Contract sprayers and mid-sized farms have plots that are too steep, wet or small for a tractor. They need a folding, battery-powered crop-spraying quadcopter that one person can unfold beside a pickup without tools. It is refilled and given a fresh battery after each tank, and hosed down every evening. It meets pesticide mist, dust and sun, at 0 to 45 °C, and its nozzles will brush the crop.

We are a specialist maker selling through farm-machinery dealers, who repair with hand tools. We plan 1,000 a year, at a works cost near €2,200 without battery, charger and transmitter. Our shop moulds plastics, machines metal and assembles by hand. It has no unscrewing moulds and no die casting.

| Need | Target or limit |
|---|---|
| Liquid | 16 litres, 16 kg |
| Battery to be carried | 14 cells, 51.8 V, 22 Ah, 6.8 kg, 173 × 237 × 116 mm |
| Mass without battery and liquid | 16 kg at most |
| Full thrust, fully loaded | at least 1.75 times the weight |
| Hover, fully loaded | 8 minutes, leaving 20% of the charge |
| Size ready to fly | 1,900 mm square at most |
| Size folded | 850 mm square at most |
| Height | 650 mm at most |
| Spray | at least 2 l/min in all at 3 bar, through flat-fan tips to ISO 8169 |
| Liquid circuit | rated for 10 bar |
| Landing, fully loaded | 2 g |
| Sideways push at a nozzle | 50 N without lasting bend |

**Design reasoning**

**Thirty-nine kilograms on four rotors**

At the brief's limits the machine takes off at 16 + 16 + 6.8 = 38.8 kg. I aim for 14.2 kg empty, so 37 kg and 363 N, or 91 N a rotor in hover.

Large, slow discs save current, but every millimetre of disc also lengthens the arms. With 30 inch propellers and the rotors 681 mm from the centre, neighbouring shafts stand 681 × √2 = 963 mm apart. The discs clear each other by 201 mm and the machine covers 963 + 762 = 1,725 mm. With the same clearance, 34 inch discs would cover 2 × 864 + 201 = 1,929 mm, which is over the limit, and the hover time doesn't call for them.

The ideal power for 90 N on a 0.456 m² disc is 90^1.5/√(2 × 1.225 × 0.456) = 0.81 kW. I allow 1.09 kW at the shaft, which is 3.6 N m at 2,900 rpm. A direct-drive outrunner of 105 rpm per volt gives 0.091 N m an ampere, so it takes 40 A in its windings, and 80 A, its peak rating, at 7.2 N m. Thrust grows with speed squared: 4,100 rpm gives about 181 N. A smaller motor with a gearbox would add wear and grease in a dusty place. Lift passes from the shaft's circlip through the lower 6901 bearing to a shoulder in the stator carrier, and not through glue.

Each battery-side feed carries 24 A in hover and 70 A for seconds. With 2 A for the rest, that makes 98 A and 282 A at the battery plug, rated for 110 A and 300 A. On a pack down to 44 V the same power takes 115 A and 332 A, over both ratings, so a larger plug is needed before release.

A blade weighs about 75 g with its centre 0.17 m from the shaft, so it pulls 0.075 × 0.17 × 429² = 2.3 kN at full speed. Its 8 mm shoulder bolt is held above and below, in a milled 7075 hub and bridge. The blades are moulded in glass-filled nylon; laid-up carbon would be stiffer, but the cost aim rules it out.

**Arms that fold with the nozzles hanging**

Each nozzle hangs under its rotor, with its tip 252 mm below the arm. If the arms folded down, these rods would swing inward into the tank. So the arms fold sideways about upright pins, all clockwise, and lie round the body. Each pod comes to rest at 131 degrees against its neighbour's hinge, where a soft catch holds it. Over the folded blades that makes about 735 mm square.

The open joint is the hard part. Full thrust bends it with 181 N × 0.383 m = 69 N m. A lever clamp is quicker, but it wears loose and then the arm rocks. I use a ribbed sleeve on an M50 × 3 thread, which draws both hinge halves together on a 2 degree cone, 39 mm long. It tightens until no play is left, and each force of the couple on the cone is about 69/0.026 = 2.7 kN. Eight turns free the sleeve, and then it slides clear. The 6 mm pin stands 36 mm from the tube's axis, so the bore stays open for the motor cable.

The outer tube is bought roll-wrapped carbon, 40 × 37 mm, because mass far out costs most. The inner stub is 3 mm aluminium tube: it is short, cheaper, and takes bolts across it. At its outer bolt it sees 181 × 0.555 = 100 N m, which is 44 MPa on the section left by the 7 mm holes. Dowels and bolts tie each stub between a 5 mm phenolic deck above and the moulded nylon tub below. A carbon deck would be lighter, but phenolic sheet serves the cost.

The pods want to be aluminium to cool their controllers. Without die casting I forge them and mill the seats.

**Sixteen litres under a battery**

The pack must be swapped after every tank, so it shouldn't sit under a cover. On the roof it would need leads through the canopy, where spray settles. I strap it on a plate over the tank, close to the centre, with 26 mm between the pack and the lowest screw heads under the body. Every millimetre of tank depth lifts all that stands above it, so I find the volume in length: the tank is 503 mm long and its roof lies 286 mm above the ground.

Blow moulding needs a dear tool for 1,000 tanks, so the tank is rotation moulded in HDPE with a 3 mm wall and inserts pressed into moulded pockets. Its floor falls 5 degrees to a sump. HDPE shrinks unevenly, so what bolts to it has wide holes: 7 mm for the M5 tab screws and 5.6 mm for the pump's M4.

The tank stands on brackets on the legs, and the legs hang from moulded yokes under the tub. A 2 g landing at 38.8 kg puts 190 N on each leg. The skid stands 108 mm outboard of the leg's upper bolt hole, so there are 20.6 N m at that hole. A 20 × 2 mm aluminium tube carries that at 63 MPa on its drilled section.

**An even spray that stops when told**

A bought diaphragm pump gives 5 l/min and up to 10 bar. Size 015 tips pass 0.59 l/min each at 3 bar. A spring-loaded diaphragm valve at each nozzle stops dripping over the headland. The nozzles are turned 45 degrees from their arms, so that all four fans lie across the flight. The rods hang in silicone mounts, so that a nozzle that meets the crop gives way.

**Moulds, lathe and bench**

At this volume moulds pay for the tub, canopy, hinges, yokes and nozzle parts. They need draft, and the bores that must be true are finished in jigs. The threads in the tank's two caps are cut on the lathe. Legs, skids, rods and stubs are sawn from stock tube. All four pods are alike; only the blades are handed.

Assembly starts with the tub's inserts, glands and power board. The arm stubs go in, then the pinned outer arms with their motor pods, then deck and avionics. Yokes, legs and the tank with its pump follow, then skids, nozzles, canopy and propellers. Each motor cable is soldered to its controller on the bench and fed through the arm; a slit bung closes round it last. For service the canopy comes off with six screws and the avionics tray with four.

**Against the brief**

- Liquid: about 16.3 litres up to the filler neck is an estimate; to be tested on shrunk tanks.
- Battery: met; the pack lies on its two pads under the strap. Centred there, its front comes within 2.5 mm of the filler cap's rim in plan, so the tank is filled with the pack off.
- Empty mass: 14.2 kg is an estimate; to be weighed.
- Thrust: 724/363 = 1.99 times the weight, and 1.90 at 38.8 kg, by calculation; to be tested, above all on a low pack. At 44 V the motor's unloaded speed is only 4,620 rpm.
- Hover: 17.6 Ah/98 A = 10.8 minutes by calculation; to be tested.
- Ready to fly: met, 1,725 of 1,900 mm. Folded: met, about 735 of 850 mm. Height: met, 570 of 650 mm, over the aerial.
- Folding without tools: sleeves and catches are worked by hand; freeing a tight, gritty cone is to be tested.
- Spray: met, 4 × 0.59 = 2.4 l/min at 3 bar, through tips with the 15 mm flange of ISO 8169.
- 10 bar: the fittings are rated for it; the PU hoses' rating at 45 °C is to be confirmed, and the whole circuit is to be tested.
- 2 g landing: the legs hold by calculation, with 126 MPa even if one skid takes it all, against a yield of about 240 MPa; the moulded yokes, tees and tank brackets are to be tested.
- 50 N at a nozzle: 48 MPa in the slotted rod, a fifth of that yield; the silicone mount is to be tested.
- Hosing down and mist: gaskets, glands and six belly drains are there; to be tested.
- Sun and 0 to 45 °C: not shown; UV-stable grades must be chosen, and the heat in motors, controllers and tub worked out.
- Repair: screwed parts need only keys and spanners; changing bonded, riveted and pressed ones is to be tried with hand tools.
- Works cost: not costed; to be added up against €2,200 before release. Nylon blades, phenolic deck, stock tube and identical pods serve it.

Some weak spots stay open. The outlet elbow hangs only 41 mm above flat ground, so stubble can reach it; it needs a guard, which isn't in the model yet. Eight turns on each of four sleeves take patience. The battery plug is the only hard isolation. As in other such aircraft no fuse lies before the motors, since one that blew in flight would drop the machine. A cable chafed in a hinge could therefore short and start a fire; that the pack's own protection cuts such a short is to be tested before release. If it doesn't, each motor's feed needs an electronic cut-off. The blade's neck depends on centrifugal pull to relieve its bending; I estimate 30 MPa there, and it needs a spin test.

design.py (build123d, millimetres) builds the pieces and their assembly, and ends with product, the parts list, where each made piece names the folder of its shop programs. Its other words: bodies: what moves as one, the first standing still; joins: how the copies of a body hold; joints: a tree, each at 0 in the pose drawn; stops: copies that meet at the end of a range; order: each copy with the way it comes from, and how far; show: about six seconds of the product at work; slings: cloth or cord fast to two bodies; bends: pressed aside as the other moves; carries: the load of its use; yearly: how many are made in a year; spec: the ratings, loads, sizes and flows of such a product; drives: what moves each axis; tools: tool points with their payload; balances: it walks, flies, swims or balances; harnesses: wires and cables with their ends, holds and runs, cut to length. Part 1 of 4:

FILE: design.py
import math
from functools import cache
from itertools import accumulate

from build123d import *


# Airframe. An arm's own frame has x outward and z = 0 on the tube's axis; the body shares that height.
ARM_Z = 480
ARM_ANGLES = {"front left": 225, "front right": 315, "rear right": 45, "rear left": 135}
MOTOR_R = 681
TUBE_D, TUBE_WALL, TUBE_SEAT = 40, 1.5, (1 + 37 / 64) * 25.4  # the seat is an inch drill's size
INNER_TUBE_R, INNER_WALL = (85, 276), 3
OUTER_TUBE_R = (314, 631)

# Body tub
PLAN = [(50, -156), (78, -126), (128, -76), (128, -50), (121, -36), (121, 36), (128, 50), (128, 76), (78, 126), (50, 170)]
NOSE_Y, FLANK_X = PLAN[0][1], PLAN[2][0]
RIM_Z, BELLY_Z, TUB_WALL, TUB_DRAFT = 13, -35, 3, 1.5
FLOOR_Z = BELLY_Z + TUB_WALL
ARCH_R, SOCKET_R, SOCKET_MOUTH = 29, 23.3, 146
ARM_BOLTS = (100, 126)
ARM_NUT_Z, DOWEL_D, FLAT_WASHER_T = -24, 7, 1
DECK_Z, DECK_T = 24, 5
DECK_TOP = DECK_Z + DECK_T
HATCH, TRAY_HALF, TRAY_Y, TRAY_T = (116, 156), 86, (-40, 50), 2
TRAY_SCREWS = [(x, y) for x in (-79, 79) for y in (-4, 42)]
TRAY_TOP = DECK_TOP + TRAY_T
RIB_T, RIB_H = 2.2, 12
BOARD_Z, BOARD_T, BOARD_HALF, BOARD_CORNER = -24, 2, 56, 20
BOARD_POSTS = [(x, y) for x in (-49, 49) for y in (-28, 28)]
YOKE_SCREWS = [(75, -19), (75, 19), (98, -35), (98, 35)]
LEAD_PADS, LEAD_HOLES = [(-20, 45), (20, 45)], [(-18, 146), (18, 146)]  # the leads leave behind the battery
DRAINS = [(0, -141), (0, -92), (0, 92), (0, 158), (-66, 0), (66, 0)]
SPRAY_HOLE = (12, -80)
LEAD_GLAND, LOOM_GLAND, GLAND_PLAY = 16, 12, 0.5
AERIAL_HOLE = (-22, 0)  # y, z
NOSE_HOLE_Z = -4

# Canopy: y, crown height, ridge x and height, foot of the ridge x and height, height of the shoulder at its edge
CANOPY_ROWS = [(-164, 38, 43, 35, 57, 20, 2), (-128, 56, 68, 46, 84, 31, 18), (-88, 69, 90, 53, 101, 41, 33), (-40, 79, 86, 66, 101, 44, 31),
               (16, 82, 69, 81, 98, 46, 30), (68, 71, 62, 69, 96, 44, 32), (122, 54, 54, 52, 84, 36, 24), (176, 31, 40, 29, 56, 20, 2)]
CANOPY_WALL, CANOPY_DRAFT = 2.2, 6
GASKET_GAP, GASKET_T = 2.2, 3
CANOPY_SCREWS = [(-107, 0), (107, 0), (-44, 150), (44, 150)]
BROW_SCREWS = [(-48, -138), (48, -138)]  # they draw the canopy's front down from below
WELL_FLOOR = RIM_Z + GASKET_GAP + CANOPY_WALL
CANOPY_HOLE = 3.8  # wide, for the scatter between the two mouldings
GATE_PAD_W, GATE_PAD_OUT = 12, 1  # takes the gate behind the nose bezel, clear of the gasket

# Nose and mast
NOSE_DEPTH, NOSE_WALL, NOSE_HALF, NOSE_Z = 22, 2.2, 51, (-31, 41)
LAMP_X, LAMP_Z, LAMP_D, LENS_D = 32, 12, 14, 8
NOSE_SCREWS = [(-32, -10), (32, -10)]
MAST_AT, MAST_D, MAST_Z = (-139, -63), 12, (-6, 72)
FOOT_SCREW_Z = (-14, -24)
AERIAL_D = 60

# Arm fold, x from the pin
HINGE_R, PIN_Y, PIN_D, FOLD = 298, -36, 6, 131
FORK_IN, FORK_OUT, KNUCKLE_HALF, BUSH_D = 20.5, 25, 19.3, 10
BARREL_X, BARREL_R, SHELL_R, CHEEK_X, TONGUE_X = -72, 24.3, 24.7, -16, 56
HINGE_SCREW_X = (-62, -40)
GLUE_SEAT, HINGE_RIVET_X, POD_RIVET_X, RIVET_HOLE, RIVET_SINK = TUBE_D + 0.2, 35, -72, 4.1, 9
LOCK_D, LOCK_PITCH, LOCK_TURNS, LOCK_X, LOCK_PLAIN = 50, 3, 14, 14, 46
SLEEVE_L, SLEEVE_RIBS = 72, 32
WEDGE, SLEEVE_MOUTH, HINGE_WASHER = 2, 3, (16.8, 6.4)
REST_TIP, REST_ROOT, REST_FLOOR, REST_DRAFT = (12, 55), 5, -23.6, 0.7
CATCH_RIVETS, CATCH_T, CATCH_JAW, CATCH_MOUTH = [(3, 37), (3, 48)], 4.5, 5, 6.6
PEG_AT, PEG_D, PEG_END = (0, -35), 9, -31
CLIP_R, CLIP_TURN, HOSE_Z, HOSE_D = (214, 470, 556), (30, 25, 0), -39, 8

# Motor pod, from the rotor's axis
POD_R, POD_RIM_R, POD_TOP, POD_ROOF, POD_RIM, CLAMP_X = 43, 41.5, 8, 4.5, -17, -95
CLAMP_SCREW_X, CLAMP_SCREW_Z, CLAMP_HALF, SLIT_END, SLIT_W = (-89, -77, -65), -23.8, 7.6, -56, 3.175
PILOT_D, PILOT_DEPTH, COVER_T, POCKET_R, CABLE_WAY_D, CABLE_WAY_Z, BUNG_X = 41, 1.2, 2.2, 39, 18, -5, -47
COVER_GAP, COVER_BOSS, POD_GASKET_T = 1, 5.4, 1.5
MOTOR_SCREWS = [(x, y) for x in (-18, 18) for y in (-16, 16)]
COVER_SCREWS = [(x, y) for x in (-18, 18) for y in (-32.5, 32.5)]
ESC_SCREWS = [(x, y) for x in (-23.5, 23.5) for y in (-23.5, 23.5)]
HEAT_PAD, HEAT_PAD_X = (27, 37), 12.5
ESC_Z, ESC_T, ESC_R, ESC_HALF = 1, 1.6, 38, 28
WINDOW_R, WINDOWS, PHASE_ANGLES = 34.5, 12, (-30, 0, 30)
STATOR_D, STATOR_BORE, STATOR_Z, SLOTS, POLES = 81, 56, (13.5, 33.5), 36, 42
SHAFT_D, BEARING_D, BEARING_W, BEARING_Z = 12, 24, 6, (14, 29)  # bearings 6901
RETAINER_D, RETAINER_T, RETAINER_Z, RETAINER_R = 37, 1.21, 10.5, 15.5
BELL_D, RING_BORE, RING_Z, BELL_ROOF, BELL_TOP = 88, 85.2, (11.5, 35.5), 37, 43
# Cooling air enters over the controller's roof, rises through the carrier's windows and the coils, and is thrown out by the bell's vanes
INTAKE_R, INTAKE_H = 29.5, 1.5
FAN_SLOTS, FAN_SLOT_W, FAN_R, FAN_TOP = 12, 12.7, 31, 38.5

# Propeller, 30 inch: 90 N at 2,900 rpm
HUB_W, HUB_T, BRIDGE_T, BLOCK_HALF, PIVOT_Y = 28, 11, 4, 18.25, 34
HUB_SCREWS = [(x, y) for x in (-8, 8) for y in (-12, 12)]
ROOT_R, ROOT_T, WASHER_T, TOE_IN, SHAFT_HEAD = 15, 6, 1, 3, 16
PIVOT_D, PIVOT_L, PIVOT_THREAD, WAVE_GAP = 8, 16, 7, 0.7  # the blade bolt's ground shoulder and its M6 end
HUB_H = HUB_T + ROOT_T + 2 * WASHER_T + WAVE_GAP
PIVOT_SEAT = HUB_H + BRIDGE_T - PIVOT_L
ROTOR_POSE = (5, 3, 1, 1)
# distance from the bolt, leading edge, trailing edge, thickness, pitch angle, rise, thickness at the edges
BLADE_ROWS = [(8, 14.3, -14.3, 5.8, 0, 0, 5.4), (20, 14.4, -14.5, 5.8, 0, 0, 5.2), (35, 15.6, -18.8, 5.8, 7, -0.8, 3.8), (54, 18, -31, 5.7, 17, -0.6, 1.6), (78, 21, -44, 5.4, 20.5, 1, 0.9),
              (115, 22, -45, 4.6, 19, 2, 0.9), (165, 21, -41, 4, 16.5, 2, 0.9), (220, 19, -35, 3.5, 14.5, 2, 0.9), (270, 16, -29, 3, 12.5, 2, 0.9), (312, 12, -23, 2.5, 11.5, 2, 0.9),
              (335, 6, -19, 2.1, 10.5, 2, 0.9), (347, -3, -16, 1.6, 10, 2, 0.9)]

# Drop rod and nozzle; the nozzle's heights count from its valve
ROD_X, ROD_D, ROD_WALL, ROD_Z, ROD_SLOT, SLOT_W = -15, 16, 3, (-188, -45), (-108, -79), 8
MOUNT_Z, MOUNT_T, MOUNT_L, MOUNT_R = -25, 3, 51, 20
SPACER_D, SPACER_L = 4.5, 2.5
MOUNT_SCREWS = [(x, y) for x in (-11, 11) for y in (-11, 11)]
VALVE_Z, VALVE_D, VALVE_FACE, SPIGOT_D, SPIGOT_END, LUG_Z, NOZZLE_SCREW_Z = -199, 20, 20, 17, -33, -24, 21
CAP_TOP, CAP_LEDGE, BAYONET, NOZZLE_SEAL = -19, -37.6, 30, (17.6, 9.5, 3)
TIP_D, TIP_FLATS = 12, 8  # flat-fan tip to ISO 8169, 15 mm flange
NOZZLE_TURNS, ROD_KEY = (-45, 45, -45, 45), 6  # each nozzle is turned from its arm so that its fan lies across the flight
FEED_PATH = [(-52, -54), (-34, -67), (ROD_X, -108), (ROD_X, ROD_Z[0] + 1)]

# Landing gear
SKID_X, SKID_Z, SKID_D, SKID_L, GEAR_WALL = 227, 15, 18, 480, 2
LEG_Y, LEG_D, LEG_LEAN, LEG_SPAN = 60, 20, 15, (12, 439)  # along the leg from the skid's axis
COLLAR_D, BOLT_FLAT, YOKE_T, YOKE_DEPTH = 26, 12.4, 4, 36
LEG_SEAT, SKID_SEAT = 51 / 64 * 25.4, 23 / 32 * 25.4  # inch drills that leave the tubes 0.25 of play
TEE_HALF, TEE_H, TEE_BOLT, SKID_BOLT_Y = 24, 46, 33, 17
FOOT_D, FOOT_L = 30, 52
SPLITTER_DROP, SPLITTER_EYE = 15, 10

# Tank: a point on each face of the right half and the way it looks
TANK_WALL, TANK_R, TANK_TOP, TANK_FLOOR, WELL_Z, TANK_SPLIT, NOSE_DECK, LEDGE_Z = 3, 12, 286, 98, 93, 226, 269, 214
SUMP_Y, SUMP_D, SUMP_H, SUMP_PITCH = -70, 44, 14, 4
FALL = 5  # the floor falls toward the well in the keel
FLOOR = Pos(0, SUMP_Y, TANK_FLOOR) * Rot(FALL, 0, 0) * Pos(0, -SUMP_Y, 0)
TANK_FACES = [((0, 0, TANK_TOP), (0, 0, 1)), (FLOOR.position, -FLOOR.z_axis.direction), ((134, 0, TANK_TOP), (9, 0, 4)), ((114, 0, 106), (7, 0, -4)),
              ((0, -108, TANK_TOP), (0, -1, 1)), ((0, -50, 106), (0, -3, -5)), ((0, 135, TANK_TOP), (0, 2, 5)), ((130, -60, 165), (6, -3, -4))]
TANK_TAIL = 256  # the rated fill lies below the filler neck
TANK_SIDES = [((151, 0), (1, 0)), ((151, -85), (3, -4)), ((0, -158), (0, -1)), ((0, TANK_TAIL), (0, 1)), ((151, TANK_TAIL - 26), (1, 1))]
SPOUT_FACES = [((0, 0, NOSE_DECK), (0, 0, 1)), ((0, -243, 212), (0, -1, -1)), ((60, 0, 210), (4, 0, -3)), ((0, 0, 170), (0, 0, -1)), ((0, 0, 0), (0, 1, 0))]
KEEL_FACES = [((0, 0, 240), (0, 0, 1)), ((0, 0, WELL_Z), (0, 0, -1)), ((0, -242, 216), (0, -4, -3)), ((0, -130, 108), (0, -3, -5)),
              ((48, 0, 205), (25, 0, -1)), ((0, -241, 0), (0, -1, 0)), ((0, 20, WELL_Z), (0, 5, -1))]
SPOUT_SIDES = [((62, 0), (1, 0)), ((0, -247), (0, -1))]
FILLER_Y, FILLER_D, FILLER_H, FILLER_PITCH, CAP_D = -184, 100, 22, 6, 114
SHOULDER, SHOULDER_H = (90, 124, -52, 126), 9  # a ridge along each side of the battery
# Closure threads: diameter, pitch, turns, depth, play a side, start under the cap's roof
FILLER_THREAD, SUMP_THREAD, VALVE_THREAD = (FILLER_D, FILLER_PITCH, 1.7, 2.5, 0.6, -16.5), (SUMP_D, SUMP_PITCH, 1.4, 1.6, 0.3, -10.5), (VALVE_D, 2, 1.9, 0.45, 0.1, -5.8)
GROOVE_FLOOR, RUN_OUT = 0.3, 1.2  # of a cut closure thread, in pitches
SUMP_END = WELL_Z - SUMP_H
TAB_X, TAB_T, TAB_HALF = 136, 4.5, 12.5
PLATE_W, PLATE_L, PLATE_T, PLATE_Y, PLATE_LIFT = 166, 190, 1.9, -6, 3
PLATE_SCREWS = [(x, PLATE_Y + y) for x in (-76, 76) for y in (-86, 86)]
STRAP_SLOT_X, STRAP_SLOT_PITCH = 64, 9
STRAP_W, STRAP_T, STRAP_Y, STRAP_HALF = 25, 1.5, -2, 118
GRIP_PAD, GRIP_PAD_X = (10, 150, 4), 77  # a pack of 173 x 237 x 116 lies on these, clear of the screws
PUMP_Y, PUMP_PORT = 110, 45
PUMP_SCREWS = [(x, PUMP_Y + y) for x in (-5, 45) for y in (-37, 37)]
LEVEL_AT, LEVEL_SCREWS = (0, -4), [(-18, -4), (18, -4)]  # under the well
PUMP_HOLE, LEVEL_SLOT = 5.6, (6.5, 4.5)  # they take up the scatter of the tank's shrinkage
PIPE_X, ELBOW_DROP, DELIVERY_Z, MAIN_TEE_Y, MAIN_TEE_TILT = 100, 17.5, -13, -54, 18
PLUG_Y, PLUG_H = 80, 30

# Avionics on the deck: centre and size
FLIGHT_BOX, POWER_BOX, RADIO_BOX, PAD_T = ((0, 0), (54, 72, 17)), ((-56, 22), (30, 42, 13)), ((56, 22), (30, 46, 12)), 2

# Electrics
VOLTS, HOVER_AMPS, PEAK_AMPS, PHASE_AMPS, PEAK_THRUST = 51.8, 24, 70, 33, 181
ARM_SOCKET_R, SIGNAL_SOCKETS, ESC_LEAD_X = 30, [(-40, -13), (40, -13), (40, 13), (-40, 13)], -16.5
LEAD_PAD_HOLE, ESC_LEAD_Y, ESC_LEAD_HOLE, PHASE_HOLE = 5.5, 3.3, 2.8, 2.8
CONTROL_NETS = ("M1", "M2", "M3", "M4", "PUMP", "FLOW", "LEVEL", "LAMP", "GND", "GND")

ADD, CUT, KEEP = Mode.ADD, Mode.SUBTRACT, Mode.INTERSECT
ON = (Align.CENTER, Align.CENTER, Align.MIN)
X, Y, Z = Vector(1, 0, 0), Vector(0, 1, 0), Vector(0, 0, 1)
PITCH = {2.5: 0.45, 3: 0.5, 4: 0.7, 5: 0.8, 6: 1}
TAP_DRILL = {2.5: 2.05, 3: 2.5, 4: 3.3, 5: 4.2, 6: 5}
TAP_ROOM, DRILL_POINT = 2, 118


def tan(degrees):
    return math.tan(math.radians(degrees))


def polar(r, degrees, z=0):
    return Vector(r * math.cos(math.radians(degrees)), r * math.sin(math.radians(degrees)), z)


def both_sides(half):
    """A closed outline from its right half."""
    return [*half, *((-x, y) for x, y in reversed(half) if x)]


def rectangle(x0, x1, y0, y1):
    return [(x0, y0), (x1, y0), (x1, y1), (x0, y1)]


def outline(points, plane=Plane.XY, r=0, inset=0):
    with BuildSketch(plane) as sketch:
        Polygon(*points, align=None)
        if r:
            fillet(sketch.vertices(), r)
        if inset:
            offset(amount=-inset)
    return sketch.sketch


def prism(points, plane, amount, taper=0, r=0, both=False, mode=ADD):
    extrude(outline(points, plane, r), amount, dir=plane.z_dir, taper=taper, both=both, mode=mode)


def turned(points, at=(0, 0, 0), axis=Z, mode=ADD):
    """Revolves a profile of (radius, height) about an axis."""
    frame = Plane(at, z_dir=axis)
    revolve(outline(points, Plane(at, frame.x_dir, -frame.y_dir)), Axis(at, axis), mode=mode)


def rod(at, way, length, d, d_end=None, mode=ADD):
    with Locations(Plane(at, z_dir=way)):
        if d_end:
            Cone(d / 2, d_end / 2, length, align=ON, mode=mode)
        else:
            Cylinder(d / 2, length, align=ON, mode=mode)


def ridge(frame, size, inside=False):
    """A moulded closure thread. Heights count from the cap's roof; the cap's bead bears on the underside of the neck's ridge."""
    d, pitch, turns, depth, play, z = size
    flat, overlap = pitch / 10, depth - play
    tip, root = (d / 2 - overlap, d / 2 + depth / 2) if inside else (d / 2, d / 2 - 1.4 * depth)
    z -= inside * (2 * flat + overlap * tan(30) + 0.03)
    wide = flat + abs(tip - root) * tan(30)
    with BuildPart(mode=Mode.PRIVATE) as coil:
        sweep(outline([(root, z - wide), (tip, z - flat), (tip, z + flat), (root, z + wide)], Plane.XZ), Edge.make_helix(pitch, turns * pitch, tip, (0, 0, z)), is_frenet=True)
    add(frame * Rot(0, 0, 20) * coil.part)


def cap_bore(size):
    return size[0] + 2 * size[4]


def cap_crest(size):
    return cap_bore(size) - 2 * size[3]


def cap_groove(frame, size):
    """A tank cap's deep thread with its run-out, which ends at the gasket's seat. The groove's lower flank bears on the neck's ridge."""
    _, pitch, _, depth, play, z = size
    r, half = cap_bore(size) / 2, GROOVE_FLOOR * pitch / 2
    z += half + play * tan(30) - pitch / 10 - 0.03
    wide = half + (depth + 0.3) * tan(30)
    with BuildPart(mode=Mode.PRIVATE) as turn:
        sweep(outline([(r - depth - 0.3, z - wide), (r, z - half), (r, z + half), (r - depth - 0.3, z + wide)], Plane.XZ), Edge.make_helix(pitch, pitch, r, (0, 0, z)), is_frenet=True)
    rod((frame * Pos(0, 0, -SEAL_GAP)).position, -frame.z_axis.direction, RUN_OUT * pitch, 2 * r + 0.2, mode=CUT)
    for k in range(-2, 2):
        add(frame * Pos(0, 0, k * pitch) * Rot(0, 0, 20) * turn.part, mode=CUT)


def hole(at, along, d, depth, **more):
    """A drilled hole; with tap=True, d is the thread's size. A blind one ends in the drill's point."""
    return dict(at=Vector(at), along=Vector(along), d=d, depth=depth, **more)


def drill(holes):
    for h in holes:
        rod(h["at"], h["along"], h["depth"], h["d"], mode=CUT)
        if h.get("blind"):
            r, depth = (TAP_DRILL[h["d"]] / 2, h["depth"] + TAP_ROOM) if h.get("tap") else (h["d"] / 2, h["depth"])
            turned([(0, 0), (r, 0), (r, depth), (0, depth + r / tan(DRILL_POINT / 2))], h["at"], h["along"], CUT)
        if "countersink" in h:
            rod(h["at"], h["along"], (h["countersink"] - h["d"]) / 2, h["countersink"], h["d"], CUT)


def cross_hole(at, way):
    """An M4 clearance hole across a collar."""
    return hole(at + way * (BOLT_FLAT + 0.5), -way, 4.2, 2 * BOLT_FLAT + 2)


def bolt_flats(at, way, mouth):
    """Seats for a bolt's head and nut on a collar, drafted toward its mouth."""
    for s in (1, -1):
        prism([(BOLT_FLAT + 0.05, -5), (BOLT_FLAT - 0.15, 15), (16, 15), (16, -5)], Plane(at, way * s, (way * s).cross(mouth)), 7, both=True, mode=CUT)


def along_leg(z):
    return (z - SKID_Z) / math.cos(math.radians(LEG_LEAN))


def leg_x(z):
    return SKID_X - (z - SKID_Z) * tan(LEG_LEAN)


def wall_lean(z):
    """How far the tub's outside lies within its rim at that height."""
    return (RIM_Z - z) * tan(TUB_DRAFT)


LEG_UP = Z.rotate(Axis.Y, -LEG_LEAN)
LEG_OUT = X.rotate(Axis.Y, -LEG_LEAN)
LEG_HEAD = Vector(leg_x(ARM_Z + BELLY_Z), 0, 0)
YOKE_BOLT, TAB_BOLT = 26, 17
LEG_BOLTS = (TEE_BOLT, along_leg(LEDGE_Z) - TAB_BOLT, along_leg(ARM_Z + BELLY_Z) - YOKE_BOLT)
LEG_BOLT_WAYS = (X, Y, X)
FLANK_OUT = (-X).rotate(Axis.Y, -TUB_DRAFT)
FOOT_SEATS = [Vector(-FLANK_X + wall_lean(z), MAST_AT[1], z) for z in FOOT_SCREW_Z]
AERIAL_SEAT = Vector(-PLAN[4][0] + wall_lean(AERIAL_HOLE[1]), *AERIAL_HOLE)
NOSE_OUT = (-Y).rotate(Axis.X, TUB_DRAFT)
*NOSE_SEATS, NOSE_WAY = (Vector(x, NOSE_Y + wall_lean(z), z) for x, z in [*NOSE_SCREWS, (0, NOSE_HOLE_Z)])


# ---- Body

TUB_HOLES = [
    *(hole(polar(SOCKET_MOUTH, a), polar(-1, a), TUBE_SEAT, SOCKET_MOUTH - INNER_TUBE_R[0], blind=True, countersink=41.5) for a in ARM_ANGLES.values()),
    *(hole(polar(r, a, z), way, DOWEL_D, 12, ream=True) for a in ARM_ANGLES.values() for r in ARM_BOLTS for z, way in ((DECK_Z, -Z), (ARM_NUT_Z, Z))),
    *(hole(p, -FLANK_OUT, 3.4, 5) for p in FOOT_SEATS),
    *(hole(p, -NOSE_OUT, 3.2, 5) for p in NOSE_SEATS),
    hole(AERIAL_SEAT, -FLANK_OUT, LOOM_GLAND + GLAND_PLAY, 7),
    hole(NOSE_WAY, -NOSE_OUT, LOOM_GLAND + GLAND_PLAY, 7),
]


def tub_form(inset=0, top=ARCH_R + 2):
    """The tub's drafted outside, or the room that lies inset within it."""
    with BuildPart() as form:
        extrude(outline(both_sides(PLAN), Plane.XY.offset(top), 9, inset + wall_lean(top)), BELLY_Z + inset - top, taper=TUB_DRAFT)
    return form.part


def under_rim(lift=0):
    """All that lies below the rim, which arches over each arm."""
    with BuildPart() as space:
        with Locations((0, 0, RIM_Z + lift - 100)):
            Box(500, 500, 200)
        for a in ARM_ANGLES.values():
            rod(polar(134, a), polar(1, a), 40, 2 * (ARCH_R + lift))
    return space.part


def arm_socket():
    start = INNER_TUBE_R[0] - TUB_WALL
    with BuildPart() as socket:
        with BuildSketch(Plane.YZ.offset(start - 2)):
            with BuildLine():
                Polyline((SOCKET_R, 0), (SOCKET_R + 0.8, FLOOR_Z - 1), (-SOCKET_R - 0.8, FLOOR_Z - 1), (-SOCKET_R, 0))
                ThreePointArc((-SOCKET_R, 0), (0, SOCKET_R), (SOCKET_R, 0))
            make_face()
        extrude(amount=SOCKET_MOUTH - 1.6 - start)
        prism([(start - 0.8, -40), (start + 0.6, 30), (70, 30), (70, -40)], Plane.XZ, 30, both=True, mode=CUT)
        for r in ARM_BOLTS:
            rod((r, 0, 20), Z, DECK_Z - 20, 15.4, 15)
            rod((r, 0, DECK_Z), -Z, 2.5, DOWEL_D - 0.6, DOWEL_D - 0.9, CUT)
    return socket.part


def socket_pockets():
    """The ribbed hollows that core a socket out from below."""
    with BuildPart() as pockets:
        for x0, x1 in ((85, 112), (114, 141)):
            prism(rectangle(x0, x1, -22, 22), Plane.XY.offset(BELLY_Z - 1), 29, taper=1, r=2)
        rod((70, 0, 0), X, 90, 2 * SOCKET_R - 0.6, mode=CUT)
        for r in ARM_BOLTS:
            rod((r, 0, ARM_NUT_Z), Z, 5, 14, 14.6, CUT)
            rod((r, 0, ARM_NUT_Z), Z, 2.5, DOWEL_D - 0.6, DOWEL_D - 0.8)
    return pockets.part


@cache
def make_body_tub(moulded=False):
    h = RIB_T / 2
    with BuildPart() as ribs:
        for s in (1, -1):
            bars = [(-110, 110, s * y - h, s * y + h) for y in (100, 128)] + [(x - h, x + h, *((100, 128) if s > 0 else (-175, -100))) for x in (-16, 16)]
            for bar in bars + [(s * 86 - h, s * 86 + h, -70, 70), (*sorted((s * 86, s * 125)), -h, h)]:
                prism(rectangle(*bar), Plane.XY.offset(FLOOR_Z - 0.5), RIB_H, taper=1)
            cheek = sorted(MAST_AT[1] + s * y for y in (2.75, 2.75 + RIB_T))  # a channel keeps the mast's nuts from turning
            prism(rectangle(-FLANK_X, 8 - FLANK_X, *cheek), Plane.XY.offset(FLOOR_Z - 0.5), FOOT_SCREW_Z[0] + 4 - FLOOR_Z, taper=0.55)
        add(tub_form(1), mode=KEEP)
    socket, pockets = arm_socket(), socket_pockets()
    with BuildPart() as room:  # floor, walls and sockets run into each other with half a wall's radius
        add(tub_form(TUB_WALL, ARCH_R + 3))
        fillet(room.faces().sort_by(Axis.Z)[0].edges(), TUB_WALL / 2 + 0.2)
        with PolarLocations(0, 4, 45):
            add(socket, mode=CUT)
        fillet(room.edges(Select.NEW), TUB_WALL / 2)
    with BuildPart() as tub:
        add(tub_form())
        chamfer(tub.faces().sort_by(Axis.Z)[0].edges(), 1.5)
        add(room.part, mode=CUT)
        add(under_rim(), mode=KEEP)
        add(ribs.part)
        with PolarLocations(0, 4, 45):
            add(socket)
            rod((SOCKET_MOUTH - 3.4, 0, 0), X, 3.4, 56, 55)
            add(pockets, mode=CUT)
            rod((SOCKET_MOUTH, 0, 0), -X, SOCKET_MOUTH - INNER_TUBE_R[0], 39.7, 38.5, CUT)
            rod((INNER_TUBE_R[0], 0, 0), -X, 5, 36, 35.6, CUT)
        for x, y in BOARD_POSTS:
            rod((x, y, FLOOR_Z), Z, BOARD_Z - FLOOR_Z, 8.4, 8)
            rod((x, y, BOARD_Z), -Z, 7.5, 4, mode=CUT)
        for x, y in [(s * x, y) for s in (1, -1) for x, y in YOKE_SCREWS]:
            rod((x, y, FLOOR_Z), Z, 9.5, 11, 10.4)
            rod((x, y, BELLY_Z), Z, 9.5, 5, mode=CUT)
        for x, y in CANOPY_SCREWS:
            top = RIM_Z + GASKET_GAP
            rod((x, y, FLOOR_Z), Z, top - FLOOR_Z, 12, 9)
            rod((x, y, BELLY_Z), Z, top - BELLY_Z - 9.5, 7, 4.6, CUT)
            rod((x, y, top), -Z, 7, 4, mode=CUT)
        for x, y in BROW_SCREWS:
            rod((x, y, FLOOR_Z), Z, top - FLOOR_Z, 13.4, 11)
            rod((x, y, BELLY_Z), Z, top - BELLY_Z - TUB_WALL, 8.8, 6.6, CUT)
            rod((x, y, top), -Z, TUB_WALL, CANOPY_HOLE, mode=CUT)
        for x, y in DRAINS:
            rod((x, y, BELLY_Z), Z, TUB_WALL, 3, mode=CUT)
        for (x, y), d in zip([*LEAD_HOLES, SPRAY_HOLE], (LEAD_GLAND, LEAD_GLAND, LOOM_GLAND)):
            rod((x, y, BELLY_Z), Z, TUB_WALL, d + GLAND_PLAY, mode=CUT)
        if not moulded:
            drill(TUB_HOLES)
    return tub.part


def canopy_section(row, inset):
    y, crown, ridge_x, ridge_z, foot_x, foot_z, edge_z = row
    drop = 1.06 * inset
    top, ridge, foot = (0, crown - drop), (ridge_x - 0.5 * inset, ridge_z - drop), (foot_x - 0.5 * inset, foot_z - drop)
    swell = (ridge[0] / 2, 0.7 * top[1] + 0.3 * ridge[1] + 0.3)
    with BuildSketch(Plane.XZ.offset(-y)) as section:
        with BuildLine():
            ThreePointArc(top, swell, ridge)
            Polyline(ridge, foot, (140, edge_z - drop), (140, -20), (0, -20))
            mirror(about=Plane.YZ)
        make_face()
        fillet([v for v in section.vertices() if abs(abs(v.X) - ridge[0]) < 0.01], 7 - inset)
        fillet([v for v in section.vertices() if abs(abs(v.X) - foot[0]) < 0.01], 6 + inset)
    return section.sketch


def faired(sections):
    """The canopy's sections, each with its roof as one smooth curve."""
    roofs = []
    for section in sections:
        edges = section.edges().filter_by(lambda e: (e @ 0).Z > -10 and (e @ 1).Z > -10)
        between = [e @ (k / 8) for e in edges for k in (range(1, 8) if e.length > 9 else [4])]
        roofs.append(sorted([*map(Vector, set(edges.vertices())), *between], key=lambda p: p.X))
    run = [0, *accumulate(sum((p[k] - p[k - 1]).length for p in roofs) / len(roofs) for k in range(1, len(roofs[0])))]
    return [Face(Wire([Edge.make_spline(p, parameters=run), *Wire.make_polygon([p[-1], p[-1] - Z * 50, p[0] - Z * 50, p[0]], close=False).edges()])) for p in roofs]


@cache
def canopy_form(inset=0):
    sections, inside = [canopy_section(row, inset) for row in CANOPY_ROWS], inset == CANOPY_WALL
    with BuildPart() as form:
        loft(faired(sections) if inside else sections)
        extrude(outline(both_sides(PLAN), Plane.XY.offset(RIM_Z - inset), 12, inset * (1 - tan(CANOPY_DRAFT))), 76, taper=CANOPY_DRAFT, mode=KEEP)
        if inside:  # the roof is rounded into the skirt
            fillet(form.edges(Select.NEW), CANOPY_WALL / 2)
    return form.part


def screw_wells(grow=0):
    with BuildPart() as wells:
        for x, y in CANOPY_SCREWS:
            rod((x, y, WELL_FLOOR - grow), Z, 45, 7.5 + 2 * grow, 10 + 2 * grow)
    return wells.part


def canopy_room(inset):
    with BuildPart() as room:
        add(canopy_form(inset))
        add(screw_wells(inset), mode=CUT)
    return room.part


def make_canopy():
    with BuildPart() as bosses:
        for x, y in BROW_SCREWS:
            turned([(2, 0), (3.5, 0), (3.95, 50), (1.6, 50), (2, 6)], (x, y, RIM_Z + GASKET_GAP))
        add(canopy_form(CANOPY_WALL / 4), mode=KEEP)
    with BuildPart() as canopy:
        add(canopy_room(0))
        add(canopy_room(CANOPY_WALL), mode=CUT)
        add(under_rim(GASKET_GAP), mode=CUT)
        add(bosses.part)
        prism(rectangle(-GATE_PAD_W / 2, GATE_PAD_W / 2, NOSE_Y - GATE_PAD_OUT, NOSE_Y + 1.5), Plane.XY.offset(RIM_Z + GASKET_GAP), CANOPY_WALL, taper=1)
        for x, y in CANOPY_SCREWS:
            rod((x, y, RIM_Z), Z, 5, CANOPY_HOLE, mode=CUT)
    return canopy.part


def make_canopy_gasket():
    with BuildPart() as gasket:
        extrude(outline(both_sides(PLAN), Plane.XY, 10, 0.3), 40)
        extrude(outline(both_sides(PLAN), Plane.XY, 10, 3.6), 40, mode=CUT)
        add(under_rim(GASKET_T), mode=KEEP)
        add(under_rim(), mode=CUT)
    return gasket.part


def nose_outline(inset, y):
    with BuildSketch(Plane.XZ.offset(-y)) as sketch:
        Polygon(*rectangle(-NOSE_HALF + inset, NOSE_HALF - inset, NOSE_Z[0] + inset, NOSE_Z[1] - inset), align=None)
        fillet(sketch.vertices().group_by(Axis.Y)[-1], 20 - inset)
        fillet(sketch.vertices().group_by(Axis.Y)[0], 8 - inset)
    return sketch.sketch


def behind_nose():
    """The front walls of tub and canopy, which the bezel lies against."""
    with BuildPart() as space:
        prism([(wall_lean(-80), -80), (0, RIM_Z), ((90 - RIM_Z) * tan(CANOPY_DRAFT), 90), (60, 90), (60, -80)], Plane.YZ, 120, both=True)
    return space.part


BEZEL_HOLES = [hole(p - Y * NOSE_Y, NOSE_OUT, 4, 7, blind=True) for p in NOSE_SEATS]


def make_nose_bezel(moulded=False):
    panel = 1 - NOSE_DEPTH
    with BuildPart() as room:
        extrude(nose_outline(NOSE_WALL, 4), 4 - panel - NOSE_WALL, taper=4)
        fillet(room.faces().sort_by(Axis.Y)[0].edges(), NOSE_WALL / 2)
    with BuildPart() as bezel:
        extrude(nose_outline(0, 4), NOSE_DEPTH + 4, taper=4)
        fillet(bezel.faces().sort_by(Axis.Y)[0].edges(), 2.5)
        add(room.part, mode=CUT)
        extrude(nose_outline(6, panel), 2, mode=CUT)
        with BuildSketch(Plane.XZ.offset(-panel)):  # slanted grille under the lamps
            with Locations((0, -13)):
                with GridLocations(5, 1, 23, 1):
                    Rectangle(1.5, 50, rotation=-50)
                Rectangle(84, 19, mode=KEEP)
            with Locations((0, -2.5)):
                Rectangle(84, 2)
        extrude(amount=0.7)
        for x, d in ((-LAMP_X, LAMP_D), (0, LENS_D), (LAMP_X, LAMP_D)):
            rod((x, panel, LAMP_Z), Y, NOSE_WALL, d + 0.1, mode=CUT)
        for x, z in NOSE_SCREWS:
            rod((x, panel + 1, z), Y, NOSE_DEPTH + 2, 8, 7.4)
            rod((x, panel + NOSE_WALL, z), Y, NOSE_DEPTH, 3.3, 3.75, CUT)
        prism([(-2, -2), (2, -2), (2.3, 5), (-2.3, 5)], Plane.XY.offset(NOSE_Z[0] - 1), 5, mode=CUT)  # drain
        add(behind_nose(), mode=CUT)
        if not moulded:
            drill(BEZEL_HOLES)
    return bezel.part


def make_deck():
    corner = [(85, 110), (109, 86), (92, 66)]
    with BuildPart() as deck:
        with BuildSketch():
            add(outline(both_sides([*((x, -y) for x, y in corner), *reversed(corner)]), r=6))
            RectangleRounded(*HATCH, 16, mode=CUT)
            for r in ARM_BOLTS:
                with PolarLocations(r, 4, 45):
                    Circle(DOWEL_D / 2, mode=CUT)
            with Locations(*TRAY_SCREWS):
                Circle(1.5, mode=CUT)  # M3
        extrude(amount=DECK_T)
    return deck.part


def make_avionics_tray():  # lifts off the deck to reach plugs and fuses
    front, back = TRAY_Y
    with BuildPart() as tray:
        prism(both_sides([(32, front), (32, -12), (TRAY_HALF, -12), (TRAY_HALF, back)]), Plane.XY, TRAY_T, r=5)
        with Locations(*TRAY_SCREWS):
            Hole(1.7)
    return tray.part


MAST_BASE = Vector(*MAST_AT, 0)
FOOT_T = 3
MAST_FOOT_HOLES = [hole(p - MAST_BASE + FLANK_OUT * FOOT_T, -FLANK_OUT, 3.4, 5) for p in FOOT_SEATS]
FOOT_BACK = Plane(FOOT_SEATS[0] - MAST_BASE, z_dir=FLANK_OUT)


def make_mast_foot(moulded=False):
    front = [(-MAST_AT[0] - FLANK_X - FOOT_T + wall_lean(z), z) for z in (-10, -32)]
    with BuildPart() as foot:
        with BuildSketch(Plane.XY.offset(12)):
            Circle(8.5)
            Polygon((0, 8.5), (0, -8.5), (14, -8.7), (14, 8.7), align=None)
        extrude(amount=-42)
        split(bisect_by=FOOT_BACK)
        prism([(-12, -8.5), *front, (-12, -32)], Plane.XZ, 12, both=True, mode=CUT)
        rod((0, 0, 12), -Z, 12 - MAST_Z[0], MAST_D + 0.4, MAST_D + 0.05, CUT)
        for y in (-5, 5):  # cored from the back
            prism(rectangle(y - 2, y + 2, -7.5, 9.5), Plane.YZ.offset(12), -4.8, taper=1, r=1, mode=CUT)
        if not moulded:
            drill(MAST_FOOT_HOLES)
    return foot.part


def tube(d, wall, length, holes=()):
    with BuildPart() as piece:
        with BuildSketch():
            Circle(d / 2)
            Circle(d / 2 - wall, mode=CUT)
        extrude(amount=length)
        drill(holes)
    return piece.part


def make_mast():
    return tube(MAST_D, 1, MAST_Z[1] - MAST_Z[0])


def make_aerial_seat():
    with BuildPart() as seat:
        turned([(0, 0), (6.05, 0), (6.17, -12), (8, -12), (8.4, -1), (10, 0), (21.8, 0), (22, 2.2), (0, 2.2)])
    return seat.part


# ---- Arms

INNER_TUBE_HOLES = [
    *(hole((-TUBE_D / 2, 0, r - INNER_TUBE_R[0]), X, DOWEL_D, TUBE_D + 4, ream=True) for r in ARM_BOLTS),
    *(hole((s * TUBE_D / 2, 0, HINGE_R + x - INNER_TUBE_R[0]), -X * s, 3, INNER_WALL + 2, tap=True) for x in HINGE_SCREW_X for s in (1, -1)),
]


def make_inner_tube():
    return tube(TUBE_D, INNER_WALL, INNER_TUBE_R[1] - INNER_TUBE_R[0], INNER_TUBE_HOLES)


def make_root_seal():
    grip = TUBE_D / 2 - 0.9
    with BuildPart() as seal:
        turned([(grip, 0), (26, 0), (25.5, 13), (23, 16), (22, 23), (grip, 23)])
        with PolarLocations(25.4, 30):
            Cone(1.4, 1.1, 12, align=ON)
    return seal.part


REST_UNDER = Pos(0, REST_ROOT, REST_FLOOR) * Rot(REST_DRAFT, 0, 0) * Pos(0, -REST_ROOT, 0)
INNER_HINGE_HOLES = [
    hole((BARREL_X, 0, 0), X, TUBE_SEAT, INNER_TUBE_R[1] - HINGE_R - BARREL_X, blind=True, countersink=41.5),
    hole((0, PIN_Y, FORK_OUT + 0.5), -Z, PIN_D, 2 * FORK_OUT + 4, ream=True),
    *(hole((x, 0, s * BARREL_R), -Z * s, 3.2, 6) for x in HINGE_SCREW_X for s in (1, -1)),
    *(hole((REST_UNDER * Pos(x, y)).position, REST_UNDER.z_axis.direction, RIVET_HOLE, 5) for x, y in CATCH_RIVETS),
]


def past(x, draft):
    """All that lies outboard of a face across the arm, which is drafted along y."""
    with BuildPart() as space:
        prism([(x - 90 * tan(draft), -90), (x + 90 * tan(draft), 90), (150, 90), (150, -90)], Plane.XY, 60, both=True)
    return space.part


def wedge(x):
    """The radius of the cone that both hinge halves make; the sleeve screws onto it until all play is gone."""
    return LOCK_D / 2 + 0.15 + (TONGUE_X - x) * tan(WEDGE)


def make_inner_hinge(moulded=False):
    with BuildPart() as opening:  # the trough that cradles the outer tube, and the side that the arm swings out of
        rod((-30, 0, 0), X, 100, TUBE_D + 0.3)
        prism(rectangle(-30, 70, -40, 0), Plane.XY, 40, both=True)
        add(past(CHEEK_X, 1.5), mode=KEEP)
    with BuildPart() as rest:  # the neighbouring pod folds against it
        tip_x, tip_y = REST_TIP
        root, tip, lean = Plane.XZ.offset(-REST_ROOT), Plane.XZ.offset(-tip_y), (tip_y - REST_ROOT) * tan(REST_DRAFT)
        loft([outline(rectangle(-15, 12.6, REST_FLOOR, 11), root, 1.2), outline(rectangle(-4, tip_x, REST_FLOOR + lean, 11 - lean), tip, 1.2)])
        loft([outline(rectangle(-20, 9, REST_FLOOR + 3.2, 7.4), root, 1), outline(rectangle(-20, 9 + lean, REST_FLOOR + 3.2 - lean, 7.4 + lean), tip, 1)], mode=CUT)
    with BuildPart() as fork:  # each ear stands on the shell and on a bulkhead round the closed barrel
        with BuildSketch() as ear:
            Polygon((-21.7, 0), (-21.3, -32), (-8.5, PIN_Y - 10), (9.5, PIN_Y - 10), (13, 0), align=None)
            fillet(ear.vertices().filter_by(lambda v: v.Y < 0), 8)
        extrude(amount=30)
        prism([(0, FORK_IN), (0, FORK_OUT + 0.34), (-50, FORK_OUT - 0.16), (-50, FORK_IN + 0.5)], Plane.YZ, 40, both=True, mode=KEEP)
        prism([(-21.4, -8), (-21.1, -28), (-17.5, -28), (-17.2, -8)], Plane.XY, FORK_IN + 2)
        mirror(about=Plane.XY)
    with BuildPart() as hinge:
        turned([(0, BARREL_X), (BARREL_R + 0.9, BARREL_X), (BARREL_R + 0.9, BARREL_X + 3), (BARREL_R, BARREL_X + 4), (BARREL_R, -21.9), (29, -21.5), (29, -19), (SHELL_R, -18.6),
                (SHELL_R, 10.8), (29, 11.2), (29, LOCK_X - 0.9), (SHELL_R + 0.4, LOCK_X - 0.5), (wedge(LOCK_X + SLEEVE_MOUTH), LOCK_X + SLEEVE_MOUTH), (wedge(TONGUE_X + 1), TONGUE_X + 1), (0, TONGUE_X + 1)], axis=X)
        add(rest.part)
        add(opening.part, mode=CUT)
        add(past(TONGUE_X, -1.5), mode=CUT)
        add(fork.part)
        rod((BARREL_X, 0, 0), X, CHEEK_X + 2 - BARREL_X, 39.8, 38.7, CUT)
        if not moulded:
            drill(INNER_HINGE_HOLES)
    return hinge.part


SLEEVE_END = LOCK_X + SLEEVE_L
HINGE_RIVET_WAYS, SINK_R = [(-Y).rotate(Axis.X, a) for a in (-45, 45)], wedge(HINGE_RIVET_X) + 0.4
OUTER_HINGE_HOLES = [hole((0, PIN_Y, KNUCKLE_HALF), -Z, BUSH_D, 2 * KNUCKLE_HALF + 4, ream=True),
                     *(hole(X * HINGE_RIVET_X + way * SINK_R, -way, RIVET_HOLE, 9, countersink=RIVET_SINK) for way in HINGE_RIVET_WAYS)]
OUTER_HINGE_BORE = [(GLUE_SEAT / 2 + 0.6, SLEEVE_END), (GLUE_SEAT / 2, SLEEVE_END - 0.6), (GLUE_SEAT / 2, TONGUE_X - 2)]
# The outer tube is bonded, and riveted to hinge and pod, which sets the rotor's axis upright
OUTER_TUBE_HOLES = [hole(X * r + way * TUBE_D / 2, -way, RIVET_HOLE, 4) for r, way in (*((HINGE_R + HINGE_RIVET_X, way) for way in HINGE_RIVET_WAYS), (MOTOR_R + POD_RIVET_X, Z))]


def make_outer_tube():
    with BuildPart() as piece:
        turned(rectangle(TUBE_D / 2 - TUBE_WALL, TUBE_D / 2, *OUTER_TUBE_R), axis=X)
        drill(OUTER_TUBE_HOLES)
    return piece.part


def outer_hinge_opening():
    seat, guard = OUTER_TUBE_R[0] - HINGE_R, TUBE_D / 2 - TUBE_WALL - 0.3  # the bell-mouthed trough keeps the cable off the tube's cut edge
    with BuildPart() as opening:
        turned([(0, -40), (guard + 2.4, -40), (guard + 2.4, CHEEK_X), (guard + 0.8, CHEEK_X + 2.5), (guard, CHEEK_X + 7), (guard, seat - 1), (GLUE_SEAT / 2, seat), (GLUE_SEAT / 2, 70), (0, 70)], axis=X)
        prism([(-40, -11.5), (LOCK_X - 0.5, -11.5), (LOCK_X, 0), (70, 0), (70, 80), (-40, 80)], Plane.XY, 50, both=True)
        add(past(TONGUE_X + 0.3, 1.5), mode=CUT)
    return opening.part


def make_outer_hinge(moulded=False):
    r = LOCK_D / 2
    with BuildPart() as hinge:  # its skirt shuts the joint against spray when the arm is open
        turned([(0, CHEEK_X), (17.5, CHEEK_X), (23, CHEEK_X + 0.8), (23, LOCK_X + 0.5), (r + 0.5, LOCK_X + 1.5), (wedge(LOCK_X + 14), LOCK_X + 14), (wedge(TONGUE_X - 1), TONGUE_X - 1), (r, TONGUE_X - 0.5),
                (r, SLEEVE_END - 2), (r - 2, SLEEVE_END), (0, SLEEVE_END)], axis=X)
        for at_pin, at_shell in ((-5.4, -1.6), (3.4, 8.8)):  # two webs box the knuckle in
            prism([(at_pin, PIN_Y), (at_pin + 3.8, PIN_Y), (at_shell + 3.8, -10), (at_shell, -10)], Plane.XY, KNUCKLE_HALF - 0.6, taper=1, both=True)
        for s in (1, -1):
            rod((0, PIN_Y, 0), Z * s, KNUCKLE_HALF, 17.4, 16.8)
            rod((0, PIN_Y, 0), Z * s, KNUCKLE_HALF, 8.8, 9.3, CUT)
        add(outer_hinge_opening(), mode=CUT)
        rod((SLEEVE_END, 0, 0), -X, SLEEVE_END - TONGUE_X + 6, 39.7, 39, CUT)
        if not moulded:
            turned([(0, SLEEVE_END), *OUTER_HINGE_BORE, (0, TONGUE_X - 2)], axis=X, mode=CUT)
            drill(OUTER_HINGE_HOLES)
    return hinge.part


def make_hinge_washer():  # squeezed between knuckle and fork, two brake the swinging arm
    return flat_seal(*HINGE_WASHER, SEAL_T)


# The neighbouring arm's pin, and the peg under its folded pod, seen from this hinge
NEXT_PIN = Pos(-HINGE_R, 0, 0) * Rot(0, 0, 90) * Pos(HINGE_R, PIN_Y, 0)
FOLDED_PEG = (NEXT_PIN * Rot(0, 0, -FOLD) * Pos(MOTOR_R - HINGE_R, -PIN_Y, 0) * Pos(*PEG_AT)).position


def make_fold_catch():  # its jaws spring round that peg, and hold it with about 30 N
    r, half = PEG_D / 2, CATCH_MOUTH / 2
    (x, near), (_, far) = CATCH_RIVETS
    with BuildPart() as catch:
        prism([(x - 6, near - 6), (x + 8, near - 6), (FOLDED_PEG.X, FOLDED_PEG.Y - 7), (FOLDED_PEG.X - 4, FOLDED_PEG.Y - 2), (x + 9, far - 4), (x + 7, far + 6), (x - 6, far + 6)], Plane.XY, CATCH_T, r=2)
        rod(FOLDED_PEG, Z, CATCH_T, PEG_D + 2 * CATCH_JAW)
        rod(FOLDED_PEG, Z, CATCH_T, PEG_D + 0.1, mode=CUT)
        prism([(0, -half), (r, -half), (3 * r, -half - 5), (3 * r, half + 5), (r, half), (0, half)], Plane(FOLDED_PEG, Z.cross(FOLDED_PEG - NEXT_PIN.position), Z), CATCH_T, mode=CUT)
        with Locations(*CATCH_RIVETS):
            Hole(RIVET_HOLE / 2)
    return catch.part


LOCK_MINOR = LOCK_D - 1.08 * LOCK_PITCH

def make_lock_sleeve(moulded=False):
    r = LOCK_D / 2
    bore = [(LOCK_MINOR / 2 - 0.6, SLEEVE_L), (LOCK_MINOR / 2 - 0.2, LOCK_PLAIN)] if moulded else [(r, SLEEVE_L), (r, LOCK_PLAIN)]
    with BuildPart() as rib:
        prism(rectangle(27.6, 30.5, -1.5, 1.5), Plane.XY.offset(SLEEVE_MOUTH + 2), 42, taper=0.6)
    with BuildPart() as sleeve:
        turned([(wedge(LOCK_X + SLEEVE_MOUTH), SLEEVE_MOUTH), (30.8, SLEEVE_MOUTH), (30.7, SLEEVE_MOUTH + 2), (29.8, SLEEVE_MOUTH + 3), (28.7, LOCK_PLAIN), (28.5, 56), (27.9, 57), (27.8, 64),
                (27.2, 66), (27.1, SLEEVE_L - 0.6), (26.5, SLEEVE_L),
                *bore, (r + 0.1, LOCK_PLAIN), (wedge(TONGUE_X), TONGUE_X - LOCK_X)])
        with PolarLocations(0, SLEEVE_RIBS):
            add(rib.part)
    return sleeve.part


def make_hose_clip():  # slid along the tube and bonded
    with BuildPart() as clip:
        with BuildSketch():
            Circle(TUBE_D / 2 + 1.6)
            with Locations((0, HOSE_Z)):
                Circle(HOSE_D / 2 + 1.8)
                Rectangle(4, -HOSE_Z - TUBE_D / 2, align=(Align.CENTER, Align.MIN))
                Circle(HOSE_D / 2 + 0.1, mode=CUT)
            Circle(GLUE_SEAT / 2, mode=CUT)
        extrude(amount=2.5, both=True)
    return clip.part


# ---- Motor pods

CLAMP_TOP, MOTOR_SINK = 23.5, 9
POD_TOP_HOLES = [*(hole((x, y, POD_ROOF), Z, 4.3, 5, countersink=MOTOR_SINK) for x, y in MOTOR_SCREWS), *(hole(polar(WINDOW_R, a, POD_TOP), -Z, 6, 5) for a in PHASE_ANGLES),
                 hole((POD_RIVET_X, 0, CLAMP_TOP), -Z, RIVET_HOLE, 6), *(hole((x, y, POD_TOP), -Z, 3, POD_TOP - ESC_Z + 1, tap=True) for x, y in ESC_SCREWS)]
CLAMP_DEPTH, COUNTERBORE_Y = OUTER_TUBE_R[1] - MOTOR_R - CLAMP_X, -13
CLAMP_HOLES = [hole((CLAMP_X, 0, 0), X, TUBE_SEAT, CLAMP_DEPTH, countersink=TUBE_SEAT + 1),
               *(h for x in CLAMP_SCREW_X for h in (hole((x, COUNTERBORE_Y, CLAMP_SCREW_Z), Y, 6, -COUNTERBORE_Y - CLAMP_HALF), hole((x, -CLAMP_HALF, CLAMP_SCREW_Z), Y, 3.2, CLAMP_HALF),
                                                    hole((x, 0, CLAMP_SCREW_Z), Y, 3, 10, tap=True)))]
POD_RIM_HOLES = [hole((x, y, POD_RIM), Z, 3, 7.5, tap=True, blind=True) for x, y in COVER_SCREWS]


FORGING_STOCK, BELL_CLEAR, RIM_CLEAR = 1.2, BELL_D / 2 + 1, POD_R + 0.5


def pod_forging():
    top, rim = POD_TOP + FORGING_STOCK, POD_RIM - FORGING_STOCK
    end = CLAMP_X - FORGING_STOCK
    with BuildPart() as forging:
        prism(both_sides([(8, -28), (8.4, -22), (15.3, -18.4), (22.4, -10.2), (24, 0), (23, 12.2), (12.2, CLAMP_TOP)]), Plane.YZ.offset(-30), CLAMP_X, r=2)
        prism([(0, -30), (end, -30), (end - 30 * tan(3), 0), (end, 30), (0, 30)], Plane.XZ, 30, both=True, mode=KEEP)
        rod((0, 0, top), Z, 20, 2 * BELL_CLEAR + 0.2, 2 * BELL_CLEAR + 3, CUT)
        rod((0, 0, rim), -Z, 20, 2 * RIM_CLEAR + 0.2, 2 * RIM_CLEAR + 23, CUT)
        turned([(0, -3), (22, -3), (25, -6), (26, rim + 2), (28, rim), (POD_RIM_R - 0.07, rim), (POD_R, 0), (POD_R - top * tan(3), top), (0, top)])
    return forging.part


def pod_pockets():
    """The controller's room, and the deeper one for what lies behind the board, each with the height of its floor."""
    with BuildSketch() as room:
        Circle(POCKET_R)
        with Locations(*COVER_SCREWS):
            Circle(3.8, mode=CUT)
        fillet(room.vertices().filter_by(lambda v: abs(v.Y) > 1), 5)
    with BuildSketch() as recess:
        Rectangle(2 * POD_R, 40.6)
        Polygon(*rectangle(-19, 19, -ESC_HALF, ESC_HALF), align=None)
        Circle(POCKET_R - 0.2, mode=KEEP)
        fillet(recess.vertices().filter_by(lambda v: abs(v.Y) > 1 and Vector(v).length > ESC_HALF), 5)
        fillet(recess.vertices().filter_by(lambda v: Vector(v).length < ESC_HALF), 2.5)
    return (room.face(), ESC_Z), (recess.face(), POD_ROOF)


def make_pod_housing():
    blank, pockets = pod_forging(), pod_pockets()
    with BuildPart() as pod:
        add(blank)
        rod((0, 0, POD_TOP), Z, 2, 2 * BELL_CLEAR, mode=CUT)
        turned(rectangle(INTAKE_R, BELL_CLEAR, POD_TOP - INTAKE_H, POD_TOP), mode=CUT)
        rod((0, 0, POD_TOP), -Z, PILOT_DEPTH, PILOT_D + 0.05, mode=CUT)
        rod((0, 0, POD_RIM), -Z, 2, 2 * RIM_CLEAR, mode=CUT)
        rod((CLAMP_X, 0, 0), -X, 5, 80, mode=CUT)
        for pocket, floor in pockets:
            extrude(Pos(0, 0, floor) * pocket, floor - POD_RIM, dir=-Z, mode=CUT)
        with BuildSketch(Plane.XY.offset(-TUBE_D / 2 + 0.5)):  # clamp slit
            SlotCenterPoint((CLAMP_X, 0), (SLIT_END, 0), SLIT_W)
        extrude(amount=-10, mode=CUT)
        rod((CLAMP_X, 0, CABLE_WAY_Z), X, 3 - POCKET_R - CLAMP_X, CABLE_WAY_D, mode=CUT)
        drill(POD_TOP_HOLES + CLAMP_HOLES + POD_RIM_HOLES)
    return pod.part


def make_pod_cover():
    with BuildPart() as cover:
        turned([(0, 0), (POD_RIM_R, 0), (POD_RIM_R - 0.1, -1.2), (POD_RIM_R - 1, -COVER_T), (0, -COVER_T)], (0, 0, -COVER_GAP))
        for x, y in [*COVER_SCREWS, (0, 0)]:  # pads under the screws set the gasket's squeeze; the middle one takes the gate
            rod((x, y, 0), -Z, COVER_GAP, COVER_BOSS)
        for x, y in MOUNT_SCREWS:
            rod((ROD_X + x, y, -2), -Z, POD_RIM - MOUNT_Z - 2, 8.4, 8)
            rod((ROD_X + x, y, MOUNT_Z - POD_RIM), Z, 5.6, 4, mode=CUT)
        turned([(0, -2), (PEG_D / 2 + 0.1, -2), (PEG_D / 2 - 0.05, PEG_END - POD_RIM), (2.5, PEG_END - POD_RIM), (2.3, -COVER_GAP - COVER_T), (0, -COVER_GAP - COVER_T)], (*PEG_AT, 0))
        with Locations(*COVER_SCREWS):
            Hole(1.7)
    return cover.part


def make_pod_gasket():
    with BuildPart() as gasket:
        add(tube(2 * POD_RIM_R, 9.5, POD_GASKET_T))
        with Locations(*COVER_SCREWS):
            Hole(COVER_BOSS / 2)
    return gasket.part


BUNG_D, BUNG_BORE, BUNG_T = CABLE_WAY_D + 1, 8.5, 5
ROOT_BUNG_D, ROOT_BUNG_Y = TUBE_D - 2 * INNER_WALL + 1.5, -9
ROOT_BUNG_X = INNER_TUBE_R[0] + BUNG_T / 2 + 0.5


def make_cable_bung():  # grips the arm's cable, whose wires are bedded in silicone sealant here, and keeps spray out of the pod
    return tube(BUNG_D, (BUNG_D - BUNG_BORE) / 2, BUNG_T)


def make_root_bung():  # does the same at the body, and leads the cable past the bolts; slit with a knife to go round it
    with BuildPart() as bung:
        Cylinder(ROOT_BUNG_D / 2, BUNG_T, align=ON)
        with Locations((ROOT_BUNG_Y, 0)):
            Hole(BUNG_BORE / 2)
    return bung.part


def make_motor_controller():
    with BuildPart() as board:
        with BuildSketch():
            Rectangle(2 * ESC_R + 2, 2 * ESC_HALF)
            Rectangle(19, 2 * ESC_R + 2)
            Circle(ESC_R, mode=KEEP)
            with Locations(*ESC_SCREWS):
                Circle(1.6, mode=CUT)
            with Locations((ESC_LEAD_X, -ESC_LEAD_Y), (ESC_LEAD_X, ESC_LEAD_Y)):
                Circle(ESC_LEAD_HOLE / 2, mode=CUT)
            with Locations(*(polar(WINDOW_R, a) for a in PHASE_ANGLES)):
                Circle(PHASE_HOLE / 2, mode=CUT)
        extrude(amount=ESC_T)
    return board.part


BOARD_OUTLINE = both_sides([(BOARD_HALF - BOARD_CORNER, -BOARD_HALF), (BOARD_HALF, BOARD_CORNER - BOARD_HALF), (BOARD_HALF, BOARD_HALF - BOARD_CORNER), (BOARD_HALF - BOARD_CORNER, BOARD_HALF)])


def make_power_board():
    with BuildPart() as board:
        prism(BOARD_OUTLINE, Plane.XY, BOARD_T)
        with Locations(*BOARD_POSTS):
            Hole(1.6)
        with Locations(*LEAD_PADS):
            Hole(LEAD_PAD_HOLE / 2)
    return board.part


CARRIER_TOP, CARRIER_FLANGE, CARRIER_WAIST, BEARING_SEAT = BEARING_Z[1] + BEARING_W, POD_TOP + 2.5, 21, BEARING_D - 0.01
CARRIER_BELOW = [(PILOT_D / 2 - 0.3, POD_TOP - 1), (PILOT_D / 2, POD_TOP - 0.7), (PILOT_D / 2, POD_TOP), (POD_R, POD_TOP)]
CARRIER_ABOVE = [(STATOR_BORE / 2 - 0.8, CARRIER_TOP), (STATOR_BORE / 2 - 0.02, CARRIER_TOP - 0.8), (STATOR_BORE / 2 - 0.02, STATOR_Z[0]), (29.5, STATOR_Z[0]), (29.5, CARRIER_FLANGE),
                 (POD_R - 0.4, CARRIER_FLANGE), (POD_R, CARRIER_FLANGE - 0.4)]
